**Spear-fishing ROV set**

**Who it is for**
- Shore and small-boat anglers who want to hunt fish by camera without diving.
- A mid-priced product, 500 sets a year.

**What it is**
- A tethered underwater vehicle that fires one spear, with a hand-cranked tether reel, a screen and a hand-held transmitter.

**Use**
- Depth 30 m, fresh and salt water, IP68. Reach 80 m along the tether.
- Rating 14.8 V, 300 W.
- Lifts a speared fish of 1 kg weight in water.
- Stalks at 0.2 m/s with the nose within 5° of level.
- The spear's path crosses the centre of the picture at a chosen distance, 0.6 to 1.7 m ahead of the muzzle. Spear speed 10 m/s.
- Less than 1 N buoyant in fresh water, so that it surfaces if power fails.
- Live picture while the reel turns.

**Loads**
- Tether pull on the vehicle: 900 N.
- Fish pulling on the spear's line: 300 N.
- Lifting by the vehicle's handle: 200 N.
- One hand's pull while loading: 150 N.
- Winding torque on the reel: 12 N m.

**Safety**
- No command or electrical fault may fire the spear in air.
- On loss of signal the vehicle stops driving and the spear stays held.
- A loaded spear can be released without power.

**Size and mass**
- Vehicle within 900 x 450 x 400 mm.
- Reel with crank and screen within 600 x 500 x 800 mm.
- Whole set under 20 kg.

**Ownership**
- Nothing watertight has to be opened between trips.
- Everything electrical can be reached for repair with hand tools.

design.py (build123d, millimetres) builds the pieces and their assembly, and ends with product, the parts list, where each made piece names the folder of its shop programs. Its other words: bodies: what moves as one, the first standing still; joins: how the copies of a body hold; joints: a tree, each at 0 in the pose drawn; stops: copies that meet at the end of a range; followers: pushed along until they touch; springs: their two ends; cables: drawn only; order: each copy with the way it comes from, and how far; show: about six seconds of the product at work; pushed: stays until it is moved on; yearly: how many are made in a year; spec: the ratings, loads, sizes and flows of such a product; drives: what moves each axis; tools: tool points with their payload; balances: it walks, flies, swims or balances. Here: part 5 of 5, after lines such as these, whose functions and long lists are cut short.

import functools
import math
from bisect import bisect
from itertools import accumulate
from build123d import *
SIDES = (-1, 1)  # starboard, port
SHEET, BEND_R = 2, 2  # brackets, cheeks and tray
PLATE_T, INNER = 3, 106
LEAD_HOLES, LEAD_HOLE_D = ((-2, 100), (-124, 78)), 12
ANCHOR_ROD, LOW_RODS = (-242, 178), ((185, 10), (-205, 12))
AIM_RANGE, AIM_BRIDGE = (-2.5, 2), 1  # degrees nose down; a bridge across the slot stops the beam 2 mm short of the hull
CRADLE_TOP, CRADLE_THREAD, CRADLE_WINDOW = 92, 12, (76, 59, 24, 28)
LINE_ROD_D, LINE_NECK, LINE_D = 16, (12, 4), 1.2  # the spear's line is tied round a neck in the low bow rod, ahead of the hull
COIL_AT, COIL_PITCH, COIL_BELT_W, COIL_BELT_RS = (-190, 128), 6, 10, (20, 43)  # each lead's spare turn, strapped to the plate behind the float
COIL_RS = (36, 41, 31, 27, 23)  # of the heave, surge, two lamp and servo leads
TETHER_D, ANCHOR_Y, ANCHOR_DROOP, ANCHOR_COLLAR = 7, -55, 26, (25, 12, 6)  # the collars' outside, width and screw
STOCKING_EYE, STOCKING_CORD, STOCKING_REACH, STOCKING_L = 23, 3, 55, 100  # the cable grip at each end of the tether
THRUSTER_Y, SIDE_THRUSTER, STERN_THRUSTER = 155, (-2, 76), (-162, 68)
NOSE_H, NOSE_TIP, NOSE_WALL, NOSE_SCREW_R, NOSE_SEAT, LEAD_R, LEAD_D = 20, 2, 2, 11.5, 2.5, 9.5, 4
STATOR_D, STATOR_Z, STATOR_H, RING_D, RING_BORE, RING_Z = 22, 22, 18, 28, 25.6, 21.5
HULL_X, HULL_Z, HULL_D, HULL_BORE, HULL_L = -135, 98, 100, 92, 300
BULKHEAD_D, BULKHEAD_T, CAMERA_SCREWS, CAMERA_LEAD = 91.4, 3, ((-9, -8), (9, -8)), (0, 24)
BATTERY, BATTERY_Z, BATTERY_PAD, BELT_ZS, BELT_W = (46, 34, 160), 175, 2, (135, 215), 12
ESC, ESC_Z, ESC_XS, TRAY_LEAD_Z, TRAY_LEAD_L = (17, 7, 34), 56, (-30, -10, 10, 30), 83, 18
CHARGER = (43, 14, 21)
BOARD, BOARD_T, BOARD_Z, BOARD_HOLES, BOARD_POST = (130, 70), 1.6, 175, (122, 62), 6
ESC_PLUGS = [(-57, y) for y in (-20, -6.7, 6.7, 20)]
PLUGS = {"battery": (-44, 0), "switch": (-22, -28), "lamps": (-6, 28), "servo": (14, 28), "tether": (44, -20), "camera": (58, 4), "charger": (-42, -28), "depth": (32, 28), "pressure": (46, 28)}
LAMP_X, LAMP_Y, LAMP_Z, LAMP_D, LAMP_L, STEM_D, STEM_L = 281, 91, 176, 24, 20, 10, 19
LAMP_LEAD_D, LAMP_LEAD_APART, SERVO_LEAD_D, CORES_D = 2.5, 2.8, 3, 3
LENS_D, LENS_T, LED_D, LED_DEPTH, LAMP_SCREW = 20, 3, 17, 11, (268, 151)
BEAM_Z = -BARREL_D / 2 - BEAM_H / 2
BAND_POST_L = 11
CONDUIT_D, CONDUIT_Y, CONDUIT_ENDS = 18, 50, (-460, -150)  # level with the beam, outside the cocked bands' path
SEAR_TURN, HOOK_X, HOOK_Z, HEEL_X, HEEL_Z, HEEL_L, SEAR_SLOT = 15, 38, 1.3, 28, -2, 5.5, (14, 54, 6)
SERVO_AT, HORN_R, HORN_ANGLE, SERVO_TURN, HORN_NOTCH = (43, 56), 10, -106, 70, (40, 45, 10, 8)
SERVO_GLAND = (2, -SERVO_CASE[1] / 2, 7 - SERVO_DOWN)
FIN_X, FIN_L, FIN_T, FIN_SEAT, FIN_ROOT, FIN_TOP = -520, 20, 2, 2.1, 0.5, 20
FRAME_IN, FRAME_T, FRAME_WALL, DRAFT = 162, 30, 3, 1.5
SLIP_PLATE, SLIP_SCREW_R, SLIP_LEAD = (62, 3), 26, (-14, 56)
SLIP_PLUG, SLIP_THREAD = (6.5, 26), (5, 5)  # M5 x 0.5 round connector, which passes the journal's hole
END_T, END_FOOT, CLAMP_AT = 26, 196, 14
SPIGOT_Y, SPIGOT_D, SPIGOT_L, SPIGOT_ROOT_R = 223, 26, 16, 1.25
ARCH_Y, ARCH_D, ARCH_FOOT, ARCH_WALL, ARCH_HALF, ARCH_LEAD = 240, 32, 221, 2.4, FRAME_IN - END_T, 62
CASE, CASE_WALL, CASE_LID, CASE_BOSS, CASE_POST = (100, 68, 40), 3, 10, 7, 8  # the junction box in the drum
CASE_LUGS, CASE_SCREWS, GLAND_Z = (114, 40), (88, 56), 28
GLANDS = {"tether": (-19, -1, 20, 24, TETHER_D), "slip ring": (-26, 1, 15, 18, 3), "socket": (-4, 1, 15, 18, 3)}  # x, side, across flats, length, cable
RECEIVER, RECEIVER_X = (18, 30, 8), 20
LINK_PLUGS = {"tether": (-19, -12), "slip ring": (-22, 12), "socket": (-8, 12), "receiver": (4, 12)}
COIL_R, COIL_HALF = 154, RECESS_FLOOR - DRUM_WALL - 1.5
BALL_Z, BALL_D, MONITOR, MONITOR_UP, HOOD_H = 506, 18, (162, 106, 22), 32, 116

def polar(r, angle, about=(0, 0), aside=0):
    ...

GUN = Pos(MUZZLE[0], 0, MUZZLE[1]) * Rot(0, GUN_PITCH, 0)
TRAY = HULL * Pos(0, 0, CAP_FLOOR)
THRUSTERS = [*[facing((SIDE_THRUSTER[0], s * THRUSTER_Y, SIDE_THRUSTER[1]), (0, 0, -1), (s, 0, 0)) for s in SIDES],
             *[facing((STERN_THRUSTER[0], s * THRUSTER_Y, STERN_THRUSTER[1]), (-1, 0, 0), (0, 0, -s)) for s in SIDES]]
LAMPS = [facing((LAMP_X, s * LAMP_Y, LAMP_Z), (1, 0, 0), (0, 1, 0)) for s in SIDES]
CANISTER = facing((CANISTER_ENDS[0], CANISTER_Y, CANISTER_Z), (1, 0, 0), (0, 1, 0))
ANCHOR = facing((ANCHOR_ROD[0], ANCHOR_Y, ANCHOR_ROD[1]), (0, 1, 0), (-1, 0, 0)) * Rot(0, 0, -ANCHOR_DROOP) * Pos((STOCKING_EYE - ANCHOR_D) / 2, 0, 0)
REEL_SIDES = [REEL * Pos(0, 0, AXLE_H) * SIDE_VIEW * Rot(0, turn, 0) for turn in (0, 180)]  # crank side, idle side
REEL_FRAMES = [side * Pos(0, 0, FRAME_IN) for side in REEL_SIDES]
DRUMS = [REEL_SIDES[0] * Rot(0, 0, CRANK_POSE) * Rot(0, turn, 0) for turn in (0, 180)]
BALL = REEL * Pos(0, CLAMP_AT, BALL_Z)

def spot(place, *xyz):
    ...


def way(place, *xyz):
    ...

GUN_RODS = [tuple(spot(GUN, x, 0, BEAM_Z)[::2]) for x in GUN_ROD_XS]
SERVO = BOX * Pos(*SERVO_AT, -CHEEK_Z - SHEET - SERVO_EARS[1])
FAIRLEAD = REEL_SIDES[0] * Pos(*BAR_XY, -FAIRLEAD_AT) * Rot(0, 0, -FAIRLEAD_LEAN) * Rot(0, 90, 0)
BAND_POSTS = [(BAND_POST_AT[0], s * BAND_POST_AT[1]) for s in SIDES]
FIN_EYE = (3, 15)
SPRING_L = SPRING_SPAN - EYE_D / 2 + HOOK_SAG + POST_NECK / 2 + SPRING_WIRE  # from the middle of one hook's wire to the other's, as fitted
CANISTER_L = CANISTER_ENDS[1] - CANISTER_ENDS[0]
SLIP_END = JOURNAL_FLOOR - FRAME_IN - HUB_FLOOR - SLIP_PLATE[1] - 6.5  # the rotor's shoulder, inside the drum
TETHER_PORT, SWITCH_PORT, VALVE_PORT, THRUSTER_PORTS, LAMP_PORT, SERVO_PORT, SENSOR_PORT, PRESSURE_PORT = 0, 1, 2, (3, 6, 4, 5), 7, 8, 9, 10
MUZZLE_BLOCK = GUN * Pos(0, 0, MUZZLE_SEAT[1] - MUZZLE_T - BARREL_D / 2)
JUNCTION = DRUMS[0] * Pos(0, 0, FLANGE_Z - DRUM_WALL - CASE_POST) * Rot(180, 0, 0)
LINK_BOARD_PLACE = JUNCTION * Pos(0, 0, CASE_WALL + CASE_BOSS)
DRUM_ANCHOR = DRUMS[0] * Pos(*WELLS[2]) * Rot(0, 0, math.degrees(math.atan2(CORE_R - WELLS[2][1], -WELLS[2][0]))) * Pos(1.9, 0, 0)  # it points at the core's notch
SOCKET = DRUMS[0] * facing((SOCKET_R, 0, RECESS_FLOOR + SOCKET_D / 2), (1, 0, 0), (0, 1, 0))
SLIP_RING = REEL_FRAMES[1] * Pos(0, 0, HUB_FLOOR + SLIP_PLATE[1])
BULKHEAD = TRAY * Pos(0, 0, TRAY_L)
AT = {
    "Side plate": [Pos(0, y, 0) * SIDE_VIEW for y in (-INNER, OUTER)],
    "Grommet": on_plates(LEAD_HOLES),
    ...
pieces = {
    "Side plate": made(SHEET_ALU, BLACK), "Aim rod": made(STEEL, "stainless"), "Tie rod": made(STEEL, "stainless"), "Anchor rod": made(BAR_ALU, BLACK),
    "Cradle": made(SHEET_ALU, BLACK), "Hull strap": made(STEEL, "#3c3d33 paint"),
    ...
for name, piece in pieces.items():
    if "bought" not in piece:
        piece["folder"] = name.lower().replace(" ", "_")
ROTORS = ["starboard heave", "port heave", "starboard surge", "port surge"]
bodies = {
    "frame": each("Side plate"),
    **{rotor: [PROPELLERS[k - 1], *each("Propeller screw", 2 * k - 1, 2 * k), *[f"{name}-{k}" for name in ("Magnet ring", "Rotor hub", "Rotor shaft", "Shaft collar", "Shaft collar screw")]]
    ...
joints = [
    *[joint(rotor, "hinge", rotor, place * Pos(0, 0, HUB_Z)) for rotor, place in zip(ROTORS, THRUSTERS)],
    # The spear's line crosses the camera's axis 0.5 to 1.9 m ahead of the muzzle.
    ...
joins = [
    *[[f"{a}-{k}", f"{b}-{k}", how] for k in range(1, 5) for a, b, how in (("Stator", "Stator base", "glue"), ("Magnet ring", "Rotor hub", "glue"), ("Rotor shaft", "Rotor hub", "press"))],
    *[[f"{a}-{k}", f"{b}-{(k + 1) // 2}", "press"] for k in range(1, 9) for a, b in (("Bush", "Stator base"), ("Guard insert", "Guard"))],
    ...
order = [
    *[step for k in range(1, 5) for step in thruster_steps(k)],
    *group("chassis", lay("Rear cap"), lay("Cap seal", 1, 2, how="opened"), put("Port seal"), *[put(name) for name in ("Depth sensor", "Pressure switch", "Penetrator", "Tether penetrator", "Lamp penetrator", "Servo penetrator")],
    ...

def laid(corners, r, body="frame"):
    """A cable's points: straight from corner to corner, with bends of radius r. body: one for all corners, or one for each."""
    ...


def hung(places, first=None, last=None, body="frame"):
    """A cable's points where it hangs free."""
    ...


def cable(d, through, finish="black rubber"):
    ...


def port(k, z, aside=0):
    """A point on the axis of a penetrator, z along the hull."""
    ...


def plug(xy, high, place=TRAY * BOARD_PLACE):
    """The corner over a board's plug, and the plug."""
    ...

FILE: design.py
def coiled(side, r, before, after, bend, body="frame"):
    """A lead that makes a spare turn of radius r on the plate, so that the chassis can be drawn right out with all leads plugged in.
    It comes from the corners before, from below if they lie lower than the turn's centre, and leaves inboard for the corners after."""
    def point(turn):
        x, z = polar(r, -90 - turn, COIL_AT)
        return ["frame", [round(x, 2), round(side * (INNER - 4 - COIL_PITCH * turn / 360), 2), round(z, 2)], [round(v, 3) for v in (polar(1, 180 - turn)[0], 0, polar(1, 180 - turn)[1])]]

    turns = [point(turn) for turn in range(0 if before[-1][2] < COIL_AT[1] else -90, 361, 90)]
    first, last = (Vector(*turns[k][1]) + Vector(*turns[k][2]) * reach for k, reach in ((0, -30), (-1, bend + 2)))
    on = [body] * len(before) if isinstance(body, str) else body
    return laid([*before, first, turns[0][1]], bend, [*on, "frame", "frame"])[:-1] + turns + laid([turns[-1][1], last, *after], bend)[1:]


def to_port(k, aside=0):
    """The corner behind a penetrator, abreast of the spare turns."""
    return port(k, COIL_AT[0] - HULL_X - 14 + 2 * aside, aside)


def thruster_lead(k):
    s, esc = SIDES[k % 2], ESC_XS[(0, 3, 1, 2)[k]]
    entry, (x, z) = THRUSTER_PORTS[k], LEAD_HOLES[k // 2]
    outside = [(x, s * (THRUSTER_Y - LEAD_R), z), (x, s * 84, z), (-45, s * CRADLE_WINDOW[0], CRADLE_WINDOW[1]), (-92, s * CRADLE_WINDOW[0], CRADLE_WINDOW[1]), (-124, s * 78, 96)] if k < 2 else \
        [spot(THRUSTERS[k], 0, LEAD_R, SIDE_LEAD), (x, s * 124, z), (x, s * 84, z)]
    inside = [to_port(entry), port(entry, 24), spot(TRAY, esc, -ESC[1] / 2, 30), spot(TRAY, esc, -ESC[1] / 2, ESC_Z - ESC[2] / 2)]
    return coiled(s, COIL_RS[k // 2], [spot(THRUSTERS[k], 0, LEAD_R, STATOR_Z), *outside], inside, 3 * LEAD_D)


def lamp_lead(s):
    """The starboard one hangs under the aim rod and the beam, and the port one goes over the rod, out of the way of the spear's line; both clear the gun over its whole range."""
    aside, drop = s * LAMP_LEAD_APART / 2, LAMP_X - STEM_L - 7.6
    slack = [spot(LAMPS[s > 0], 0, 0, LAMP_L - LED_DEPTH), (drop, s * LAMP_Y, LAMP_Z),
             *([(drop, -LAMP_Y, 136), (226, -40, 132), (226, CONDUIT_Y - 10, 140)] if s < 0 else [(drop, LAMP_Y, 194), (234, LAMP_Y - 4, 194)])]
    conduit = [spot(GUN, x, CONDUIT_Y + aside, BEAM_Z) for x in (CONDUIT_ENDS[1] + 20, CONDUIT_ENDS[0] - 10)]
    inside = [to_port(LAMP_PORT, aside), port(LAMP_PORT, 26, aside), (-80, 27 + aside, 120 + aside), *plug((PLUGS["lamps"][0] + aside, PLUGS["lamps"][1]), 17 + aside)]
    return coiled(1, COIL_RS[2 + (s < 0)], [*slack, *conduit], inside, 3 * LAMP_LEAD_D, ["frame"] * len(slack) + ["gun"] * len(conduit))


def into_box(name, *corners):
    """A 3 mm lead that comes along corners in the drum, through its gland, to its plug on the link board."""
    x, side, _, length, _ = GLANDS[name]
    outside = side * (CASE[1] / 2 + length + 20)
    return laid([*corners, spot(JUNCTION, x, outside, 70), spot(JUNCTION, x, outside, GLAND_Z), spot(JUNCTION, x, side * 26, GLAND_Z), *plug(LINK_PLUGS[name], OVER_LINK_BOARD, LINK_BOARD_PLACE)], 9, "drum")


OVER_LINK_BOARD = GLAND_Z - CASE_WALL - CASE_BOSS
SIDE_LEAD = STERN_THRUSTER[0] - LEAD_HOLES[1][0]
LINE_AT = spot(AT["Line rod"][0], 0, 0, 0)
POSTS = [spot(MUZZLE_BLOCK, x + 7, y, -BAND_POST_L / 2) for x, y in BAND_POSTS]  # each band is lashed to its post's waist
NOOSE = [(x, 0, z) for r, a in ((18, 45), *[(LINE_NECK[0] / 2 + 1.4, 110 + 45 * k) for k in range(7)], (14, 45)) for x, z in [polar(r, a, LOW_RODS[0])]]
GREEN, ON_REEL, EYE = "#55bb2c rubber", REEL_SIDES[0], spot(FAIRLEAD, 0, 22, 0)
# With its spare turn a heave lead has 590 mm from grommet to penetrator, a surge lead 470 and a lamp lead 440 from the conduit: 65 mm and more over what the drawn-out chassis asks.
# Supply and signals:
#   14.8 V, 20 A at full thrust and 34 A for a moment: battery, 30 A fuse, MOSFETs on the control board; the main switch works their gates and so cuts all drives.
#     Each thruster (held to 4.9 A by the processor, 8 A for a moment): plug, speed controller, bullet plugs, three-core lead through a penetrator. Lamps (0.4 A): 1 A fuse, MOSFET, plug, two leads.
#   6 V, 3 A: step-down converter behind a 2 A fuse, for the release servo alone. The processor turns it on when the pilot has armed the gun and the vehicle is over 0.5 m deep.
#     That signal reaches the converter only through the pressure switch, which is open up to 1.1 bar absolute, so in air, or with the switch unplugged, the servo has no supply.
#   5 V, 0.5 A: its own converter off the battery rail, for processor, RS-485 receiver, depth sensor and camera.
#   The depth sensor's input is pulled down and filtered. It gives 39 mV, 8 counts, for 0.5 m and errs by 0.13 m. It is zeroed at power-up, where it must read air of 0.7 to 1.1 bar;
#     under 0.4 V (a loose plug) or over 4.6 V (a broken ground wire) it counts as failed, and the gun can't be armed.
#   The processor holds the depth, allows no more than the rated 30 m, and writes depth, volts and "armed" into the camera's video over a serial line.
#     The low stern thrusters lift the bow by 1.8 degrees a newton, so while the gun is armed it keeps them to 2.5 N together, a stalk of 0.25 m/s.
#   Tether: 0.14 mm2 pairs for RS-485 down and video up; the 0.5 mm2 pair from the socket on the drum (30 V, 0.8 A) through a 1.5 A fuse to the charger (16.8 V, 1 A),
#     which the battery's thermistor stops above 45 C.
#   12 V, 0.1 A: the monitor's battery feeds link board and receiver through the slip ring, whose other ways carry the video.
#   Without a signal the processor stops the thrusters and takes the servo's supply away; the trigger's spring keeps the gun latched.
cables = [
    cable(TETHER_D, hung([spot(ON_REEL, 0, TETHER_D / 2 - COIL_R - 4, 118), spot(ON_REEL, 80, -156, 108), EYE, spot(ANCHOR, STOCKING_REACH + STOCKING_L + 2, 0, 0)], last=way(ANCHOR, -1, 0, 0))
          + hung([spot(ANCHOR, STOCKING_REACH, 0, 0), (-266, -53, 146), (-251, -46, 103), (-262, -36, 62), (-292, -26, 52), (-316, -14, 84), (-302, -5, 120), (-268, 0, 132), port(TETHER_PORT, -32)],
                 way(ANCHOR, -1, 0, 0), (1, 0, 0))
          + hung([port(TETHER_PORT, -20), port(TETHER_PORT, -10)]), "#2c2c2e rubber"),
    *[cable(TETHER_D, hung([spot(ON_REEL, *polar(r, a), z) for r, a, z in loop]), "#2c2c2e rubber") for loop in (  # slack turns
        [(154, 150, 92), (157, 95, 88), (158, 55, 84), (170, 18, 80), (196, -8, 76), (198, -26, 84), (172, -52, 100), (154, -95, 112)],
        [(154, 150, 40), (157, 100, 36), (158, 60, 28), (170, 25, 18), (196, 0, 12), (206, -18, 14), (186, -40, 30), (154, -85, 60)],
        [(154, 170, -40), (157, 125, -20), (158, 85, 10), (158, 45, 44), (157, 5, 60), (154, -40, 66)])],
    # Spear bands of latex tube 7 x 3, slack: one end of each is lashed to its post, the other stowed on the aim rod. To cock a band, that end is hung on the same post
    # and the cord wishbone at its middle is hooked behind the fin. The four strands, 2.5 times as long, pull 115 N evenly from both sides and throw the spear at 12 m/s.
    cable(7, hung([POSTS[0], (346, -51, 80), (358, -70, 16), (338, -70, 4), (298, -22, 22), (270, -6, 82), (GUN_RODS[0][0] + 3, -25, GUN_RODS[0][1] - 6)], body="gun"), GREEN),
    cable(7, hung([POSTS[1], (336, 38, 132), (332, 18, 100), (346, -4, 66), (344, -28, 24), (312, -62, 5), (262, -62, 20), (244, -44, 92), (GUN_RODS[0][0], -33, GUN_RODS[0][1] - 7)], body="gun"), GREEN),
    *[cable(1.5, hung([(x, y, z), (x - 16, y + 6, 1.5), (x - 34, y, 1), (x - 16, y - 6, 1.5), (x, y, z)], body="gun"), "white rubber") for x, y, z in ((338, -70, 4), (312, -62, 5))],  # wishbones
    # The spear's line, braided polyethylene that breaks at 1,000 N or more, goes forward over the muzzle and back under the aim rod and the lamp leads to the canister, which holds its slack as a bight, and on to a noose on the line rod.
    # It passes round nothing, so the shot strips it off and a fish pulls straight on that rod.
    cable(LINE_D, [["spear", spot(GUN, FIN_X + FIN_EYE[0], 0, FIN_EYE[1]), way(GUN, 1, 0.1, 0)],
                   *laid([*[spot(GUN, *p) for p in ((-300, 6, 14), (-30, 8, 13), (1, 18, 2), (1, 20, -20))], (246, 70, 140),
                          *[spot(CANISTER, x, y, z) for x, y, z in ((-3, 0, CANISTER_L + 14), (-3, 0, 40), (3, -4, 40), (3, -3, CANISTER_L + 14))], (206, 70, 40), *NOOSE],
                         2, ["gun"] * 4 + ["frame"] * (6 + len(NOOSE)))[1:]]),
    *[cable(LEAD_D, thruster_lead(k)) for k in range(4)],
    *[cable(LAMP_LEAD_D, lamp_lead(s)) for s in SIDES],
    cable(SERVO_LEAD_D, coiled(1, COIL_RS[4], [spot(SERVO * Pos(*SERVO_GLAND), 0, -y, 0) for y in (6, 24)] + [(-185, INNER - 3, 195)],
                               [to_port(SERVO_PORT), port(SERVO_PORT, 40), (-60, 17, 130), *plug(PLUGS["servo"], 22)], 10, ["gun", "gun", "frame"])),
    *[cable(d, laid([spot(TRAY, x + aside, -ESC[1] / 2, ESC_Z + ESC[2] / 2), spot(TRAY, x + aside, -ESC[1] / 2, TRAY_LEAD_Z - 4), spot(TRAY, y + aside, 27, TRAY_LEAD_Z + 16),
                     *plug((along, y + aside), 19)], 9), colour + " rubber")
      for x, (along, y) in zip(ESC_XS, ESC_PLUGS) for d, aside, colour in ((2, -2.6, "red"), (2, 0, "black"), (1.2, 2.6, "white"))],  # plus, minus, throttle
    *[cable(4, laid([spot(TRAY, aside, -20, BATTERY_Z - BATTERY[2] / 2), spot(TRAY, aside, -20, TRAY_LEAD_Z - 4), spot(TRAY, aside, 32, TRAY_LEAD_Z - 4),
                     *plug((PLUGS["battery"][0], aside), 24)], 12), colour + " rubber") for aside, colour in ((2.2, "red"), (-2.2, "black"))],
    cable(CORES_D, laid([port(TETHER_PORT, -10), port(TETHER_PORT, 30), spot(TRAY, -6, 40, 50), spot(TRAY, -6, 40, 150), *plug(PLUGS["tether"], 26)], 10)),
    cable(3, laid([spot(TRAY, x, SHEET + CHARGER[1] / 2, z) for x, z in ((-CHARGER[0] / 2, ESC_Z), (-37, ESC_Z), (-37, 90))] + [spot(TRAY, -28, 22, 114), *plug(PLUGS["charger"], 14)], 9)),
    *[cable(1.2, laid([port(SWITCH_PORT, 17, aside), port(SWITCH_PORT, 40, aside), spot(TRAY, aside - 26, 31, 100), *plug((PLUGS["switch"][0], PLUGS["switch"][1] + aside), 21)], 8), colour + " rubber")
      for aside, colour in ((1, "red"), (-1, "black"))],
    cable(2, laid([spot(BULKHEAD, 0, 13, 11), spot(BULKHEAD, *CAMERA_LEAD, 11), spot(BULKHEAD, *CAMERA_LEAD, -12), *plug(PLUGS["camera"], 18)], 6)),
    cable(2, laid([port(SENSOR_PORT, 17), port(SENSOR_PORT, 24), *[spot(TRAY, *p) for p in ((21, -3, 17), (17, 14, 18), (12, 26, 70), (18, 22, 180))], *plug(PLUGS["depth"], 17)], 6)),
    cable(2, laid([port(PRESSURE_PORT, 17), port(PRESSURE_PORT, 24), *[spot(TRAY, *p) for p in ((-21, -3, 17), (-19, 16, 18), (8, 36, 70), (14, 36, 190))], *plug(PLUGS["pressure"], 20)], 6)),
    cable(1.2, laid([spot(TRAY, 16, y, z) for y, z in ((-20, BATTERY_Z - BATTERY[2] / 2), (-20, TRAY_LEAD_Z), (SHEET + CHARGER[1] / 2, TRAY_LEAD_Z), (SHEET + CHARGER[1] / 2, ESC_Z + CHARGER[2] / 2))], 5)),  # thermistor
    cable(TETHER_D, laid([spot(DRUM_ANCHOR, 188, 0, 0), spot(DRUM_ANCHOR, 32, 0, 0), spot(DRUM_ANCHOR, 32, 0, 55), *[spot(JUNCTION, GLANDS["tether"][0], y, z) for y, z in ((-84, 90), (-84, GLAND_Z), (-CASE[1] / 2, GLAND_Z))]],
                         3 * TETHER_D, "drum"), "#2c2c2e rubber"),
    cable(CORES_D, laid([spot(JUNCTION, GLANDS["tether"][0], -CASE[1] / 2, GLAND_Z), *plug(LINK_PLUGS["tether"], OVER_LINK_BOARD, LINK_BOARD_PLACE)], 9, "drum")),
    # The slip ring's lead lies in a bight, which lets its plug come 200 mm out of the journal.
    cable(3, into_box("slip ring", spot(SLIP_RING, 0, 0, SLIP_END - SLIP_PLUG[1]), *[spot(DRUMS[0], x, 0, z) for x, z in ((0, 40), (30, 40), (30, -60), (60, -60), (60, 60))])),
    cable(3, into_box("socket", spot(SOCKET, 0, 0, 0), spot(SOCKET, 0, 0, -36), spot(DRUMS[0], 80, -10, 80))),
    cable(2, laid([*plug((RECEIVER_X, 0), BOARD_T + RECEIVER[2], LINK_BOARD_PLACE)[:1], spot(LINK_BOARD_PLACE, RECEIVER_X, 0, 20), *plug(LINK_PLUGS["receiver"], 20, LINK_BOARD_PLACE)], 7, "drum")),
    cable(3, laid([*[spot(REEL_FRAMES[1], *p) for p in ((-2.7, 10.7, 25.2), (-5.6, 22.3, 25.2), (*SLIP_LEAD, 21.5), (*SLIP_LEAD, 3), (0, SPIGOT_Y, 3), (0, SPIGOT_Y, -END_T - SPIGOT_L - 6),
                                                       (0, ARCH_Y + 2, ARCH_LEAD - FRAME_IN), (0, ARCH_Y - 34, ARCH_LEAD - FRAME_IN), (30, ARCH_Y - 34, ARCH_LEAD - FRAME_IN), (32, ARCH_Y + 20, ARCH_LEAD - FRAME_IN - 20))]], 9)
          + [["monitor", spot(BALL, -40, 25, MONITOR_UP - 6), [0, 0, 1]]]),
]

product = {
    "name": "Spear-fishing ROV with tether reel",
    "yearly": 500,
    "pieces": pieces, "bodies": bodies, "joins": joins, "joints": joints, "order": order, "cables": cables,
    "followers": [{"joint": "trigger", "between": ["Trigger-1", "Servo horn-1"], "toward": -1}, {"joint": "sear", "between": ["Sear-1", "Spear-1"], "pushed": True}],
    "stops": [*[{"joint": "aim", "at": end, "between": ["Wing screw-1", "Side plate-1"]} for end in AIM_RANGE], {"joint": "trigger", "at": 0, "between": ["Trigger-1", "Cheek-1"]},
              {"joint": "sear", "at": SEAR_TURN, "between": ["Sear-1", "Stop post-1"]}, {"joint": "spear", "at": 0, "between": ["Spear-1", "Sear-1"]}],
    "springs": [{"copy": f"Lever spring-{k}", "from": [lever, spot(place, 0, 0, 0)], "to": ["gun", spot(place, 0, 0, SPRING_L)]} for k, lever, place in zip((1, 2), ("sear", "trigger"), AT["Lever spring"])],
    # A motor of 320 rpm a volt gives 0.03 N m an ampere: 5 A rated, 8 A peak; at 3,600 rpm its propeller pushes 15 N.
    # The sear presses on the trigger with 135 N. With a friction of 0.3 at pawl, pin and horn the servo needs 0.3 N m to slide it off, and 0.5 N m with 0.5.
    "drives": [*[{"joint": rotor, "by": [f"Stator-{k}", f"Magnet ring-{k}"], "rated": 0.15, "peak": 0.24, "speed": 21600} for k, rotor in enumerate(ROTORS, 1)],
               {"joint": "release", "by": ["Servo-1", "Servo horn-1"], "rated": 0.7, "peak": 2, "speed": 375}],
    "tools": [{"on": "Line rod-1", "at": LINE_AT, "payload_kg": 1}],
    "balances": True,
    "show": [{"move": {"transmitter": 150, "safety": 45, "brake": 360}, "seconds": 0.8},
             {"move": {"drum": 360, "fairlead.slide": -120, ROTORS[0]: 1080, ROTORS[1]: -1080}, "seconds": 1.6, "steady": True},
             {"light": True, "seconds": 0.3},
             {"move": {"drum": 720, ROTORS[2]: 1080, ROTORS[3]: -1080, "monitor.tilt": 20}, "seconds": 1.6, "steady": True},
             {"move": {"aim": AIM_RANGE[0]}, "seconds": 0.5}, {"move": {"release": SERVO_TURN}, "seconds": 0.5}, {"move": {"spear": 600}, "seconds": 1}],
    "spec": {"grams": 18100, "volts": 14.8, "watts": 300, "ip": 68,
             "loads": [{"on": "Band post-1", "newtons": 150, "way": way(GUN, -1, 0, 0)},  # a hand's full pull on one band
                       {"on": "Anchor rod-1", "newtons": 900, "way": [-1, 0, 0], "at": [ANCHOR_ROD[0], ANCHOR_Y, ANCHOR_ROD[1]]}, {"on": "Handle-1", "newtons": 200, "way": [0, 0, 1]},
                       {"on": "Line rod-1", "newtons": 300, "way": [1, 0, 0], "at": LINE_AT},  # a fish on the spear's line
                       {"joint": "drum", "newton_metres": 12}]},
}
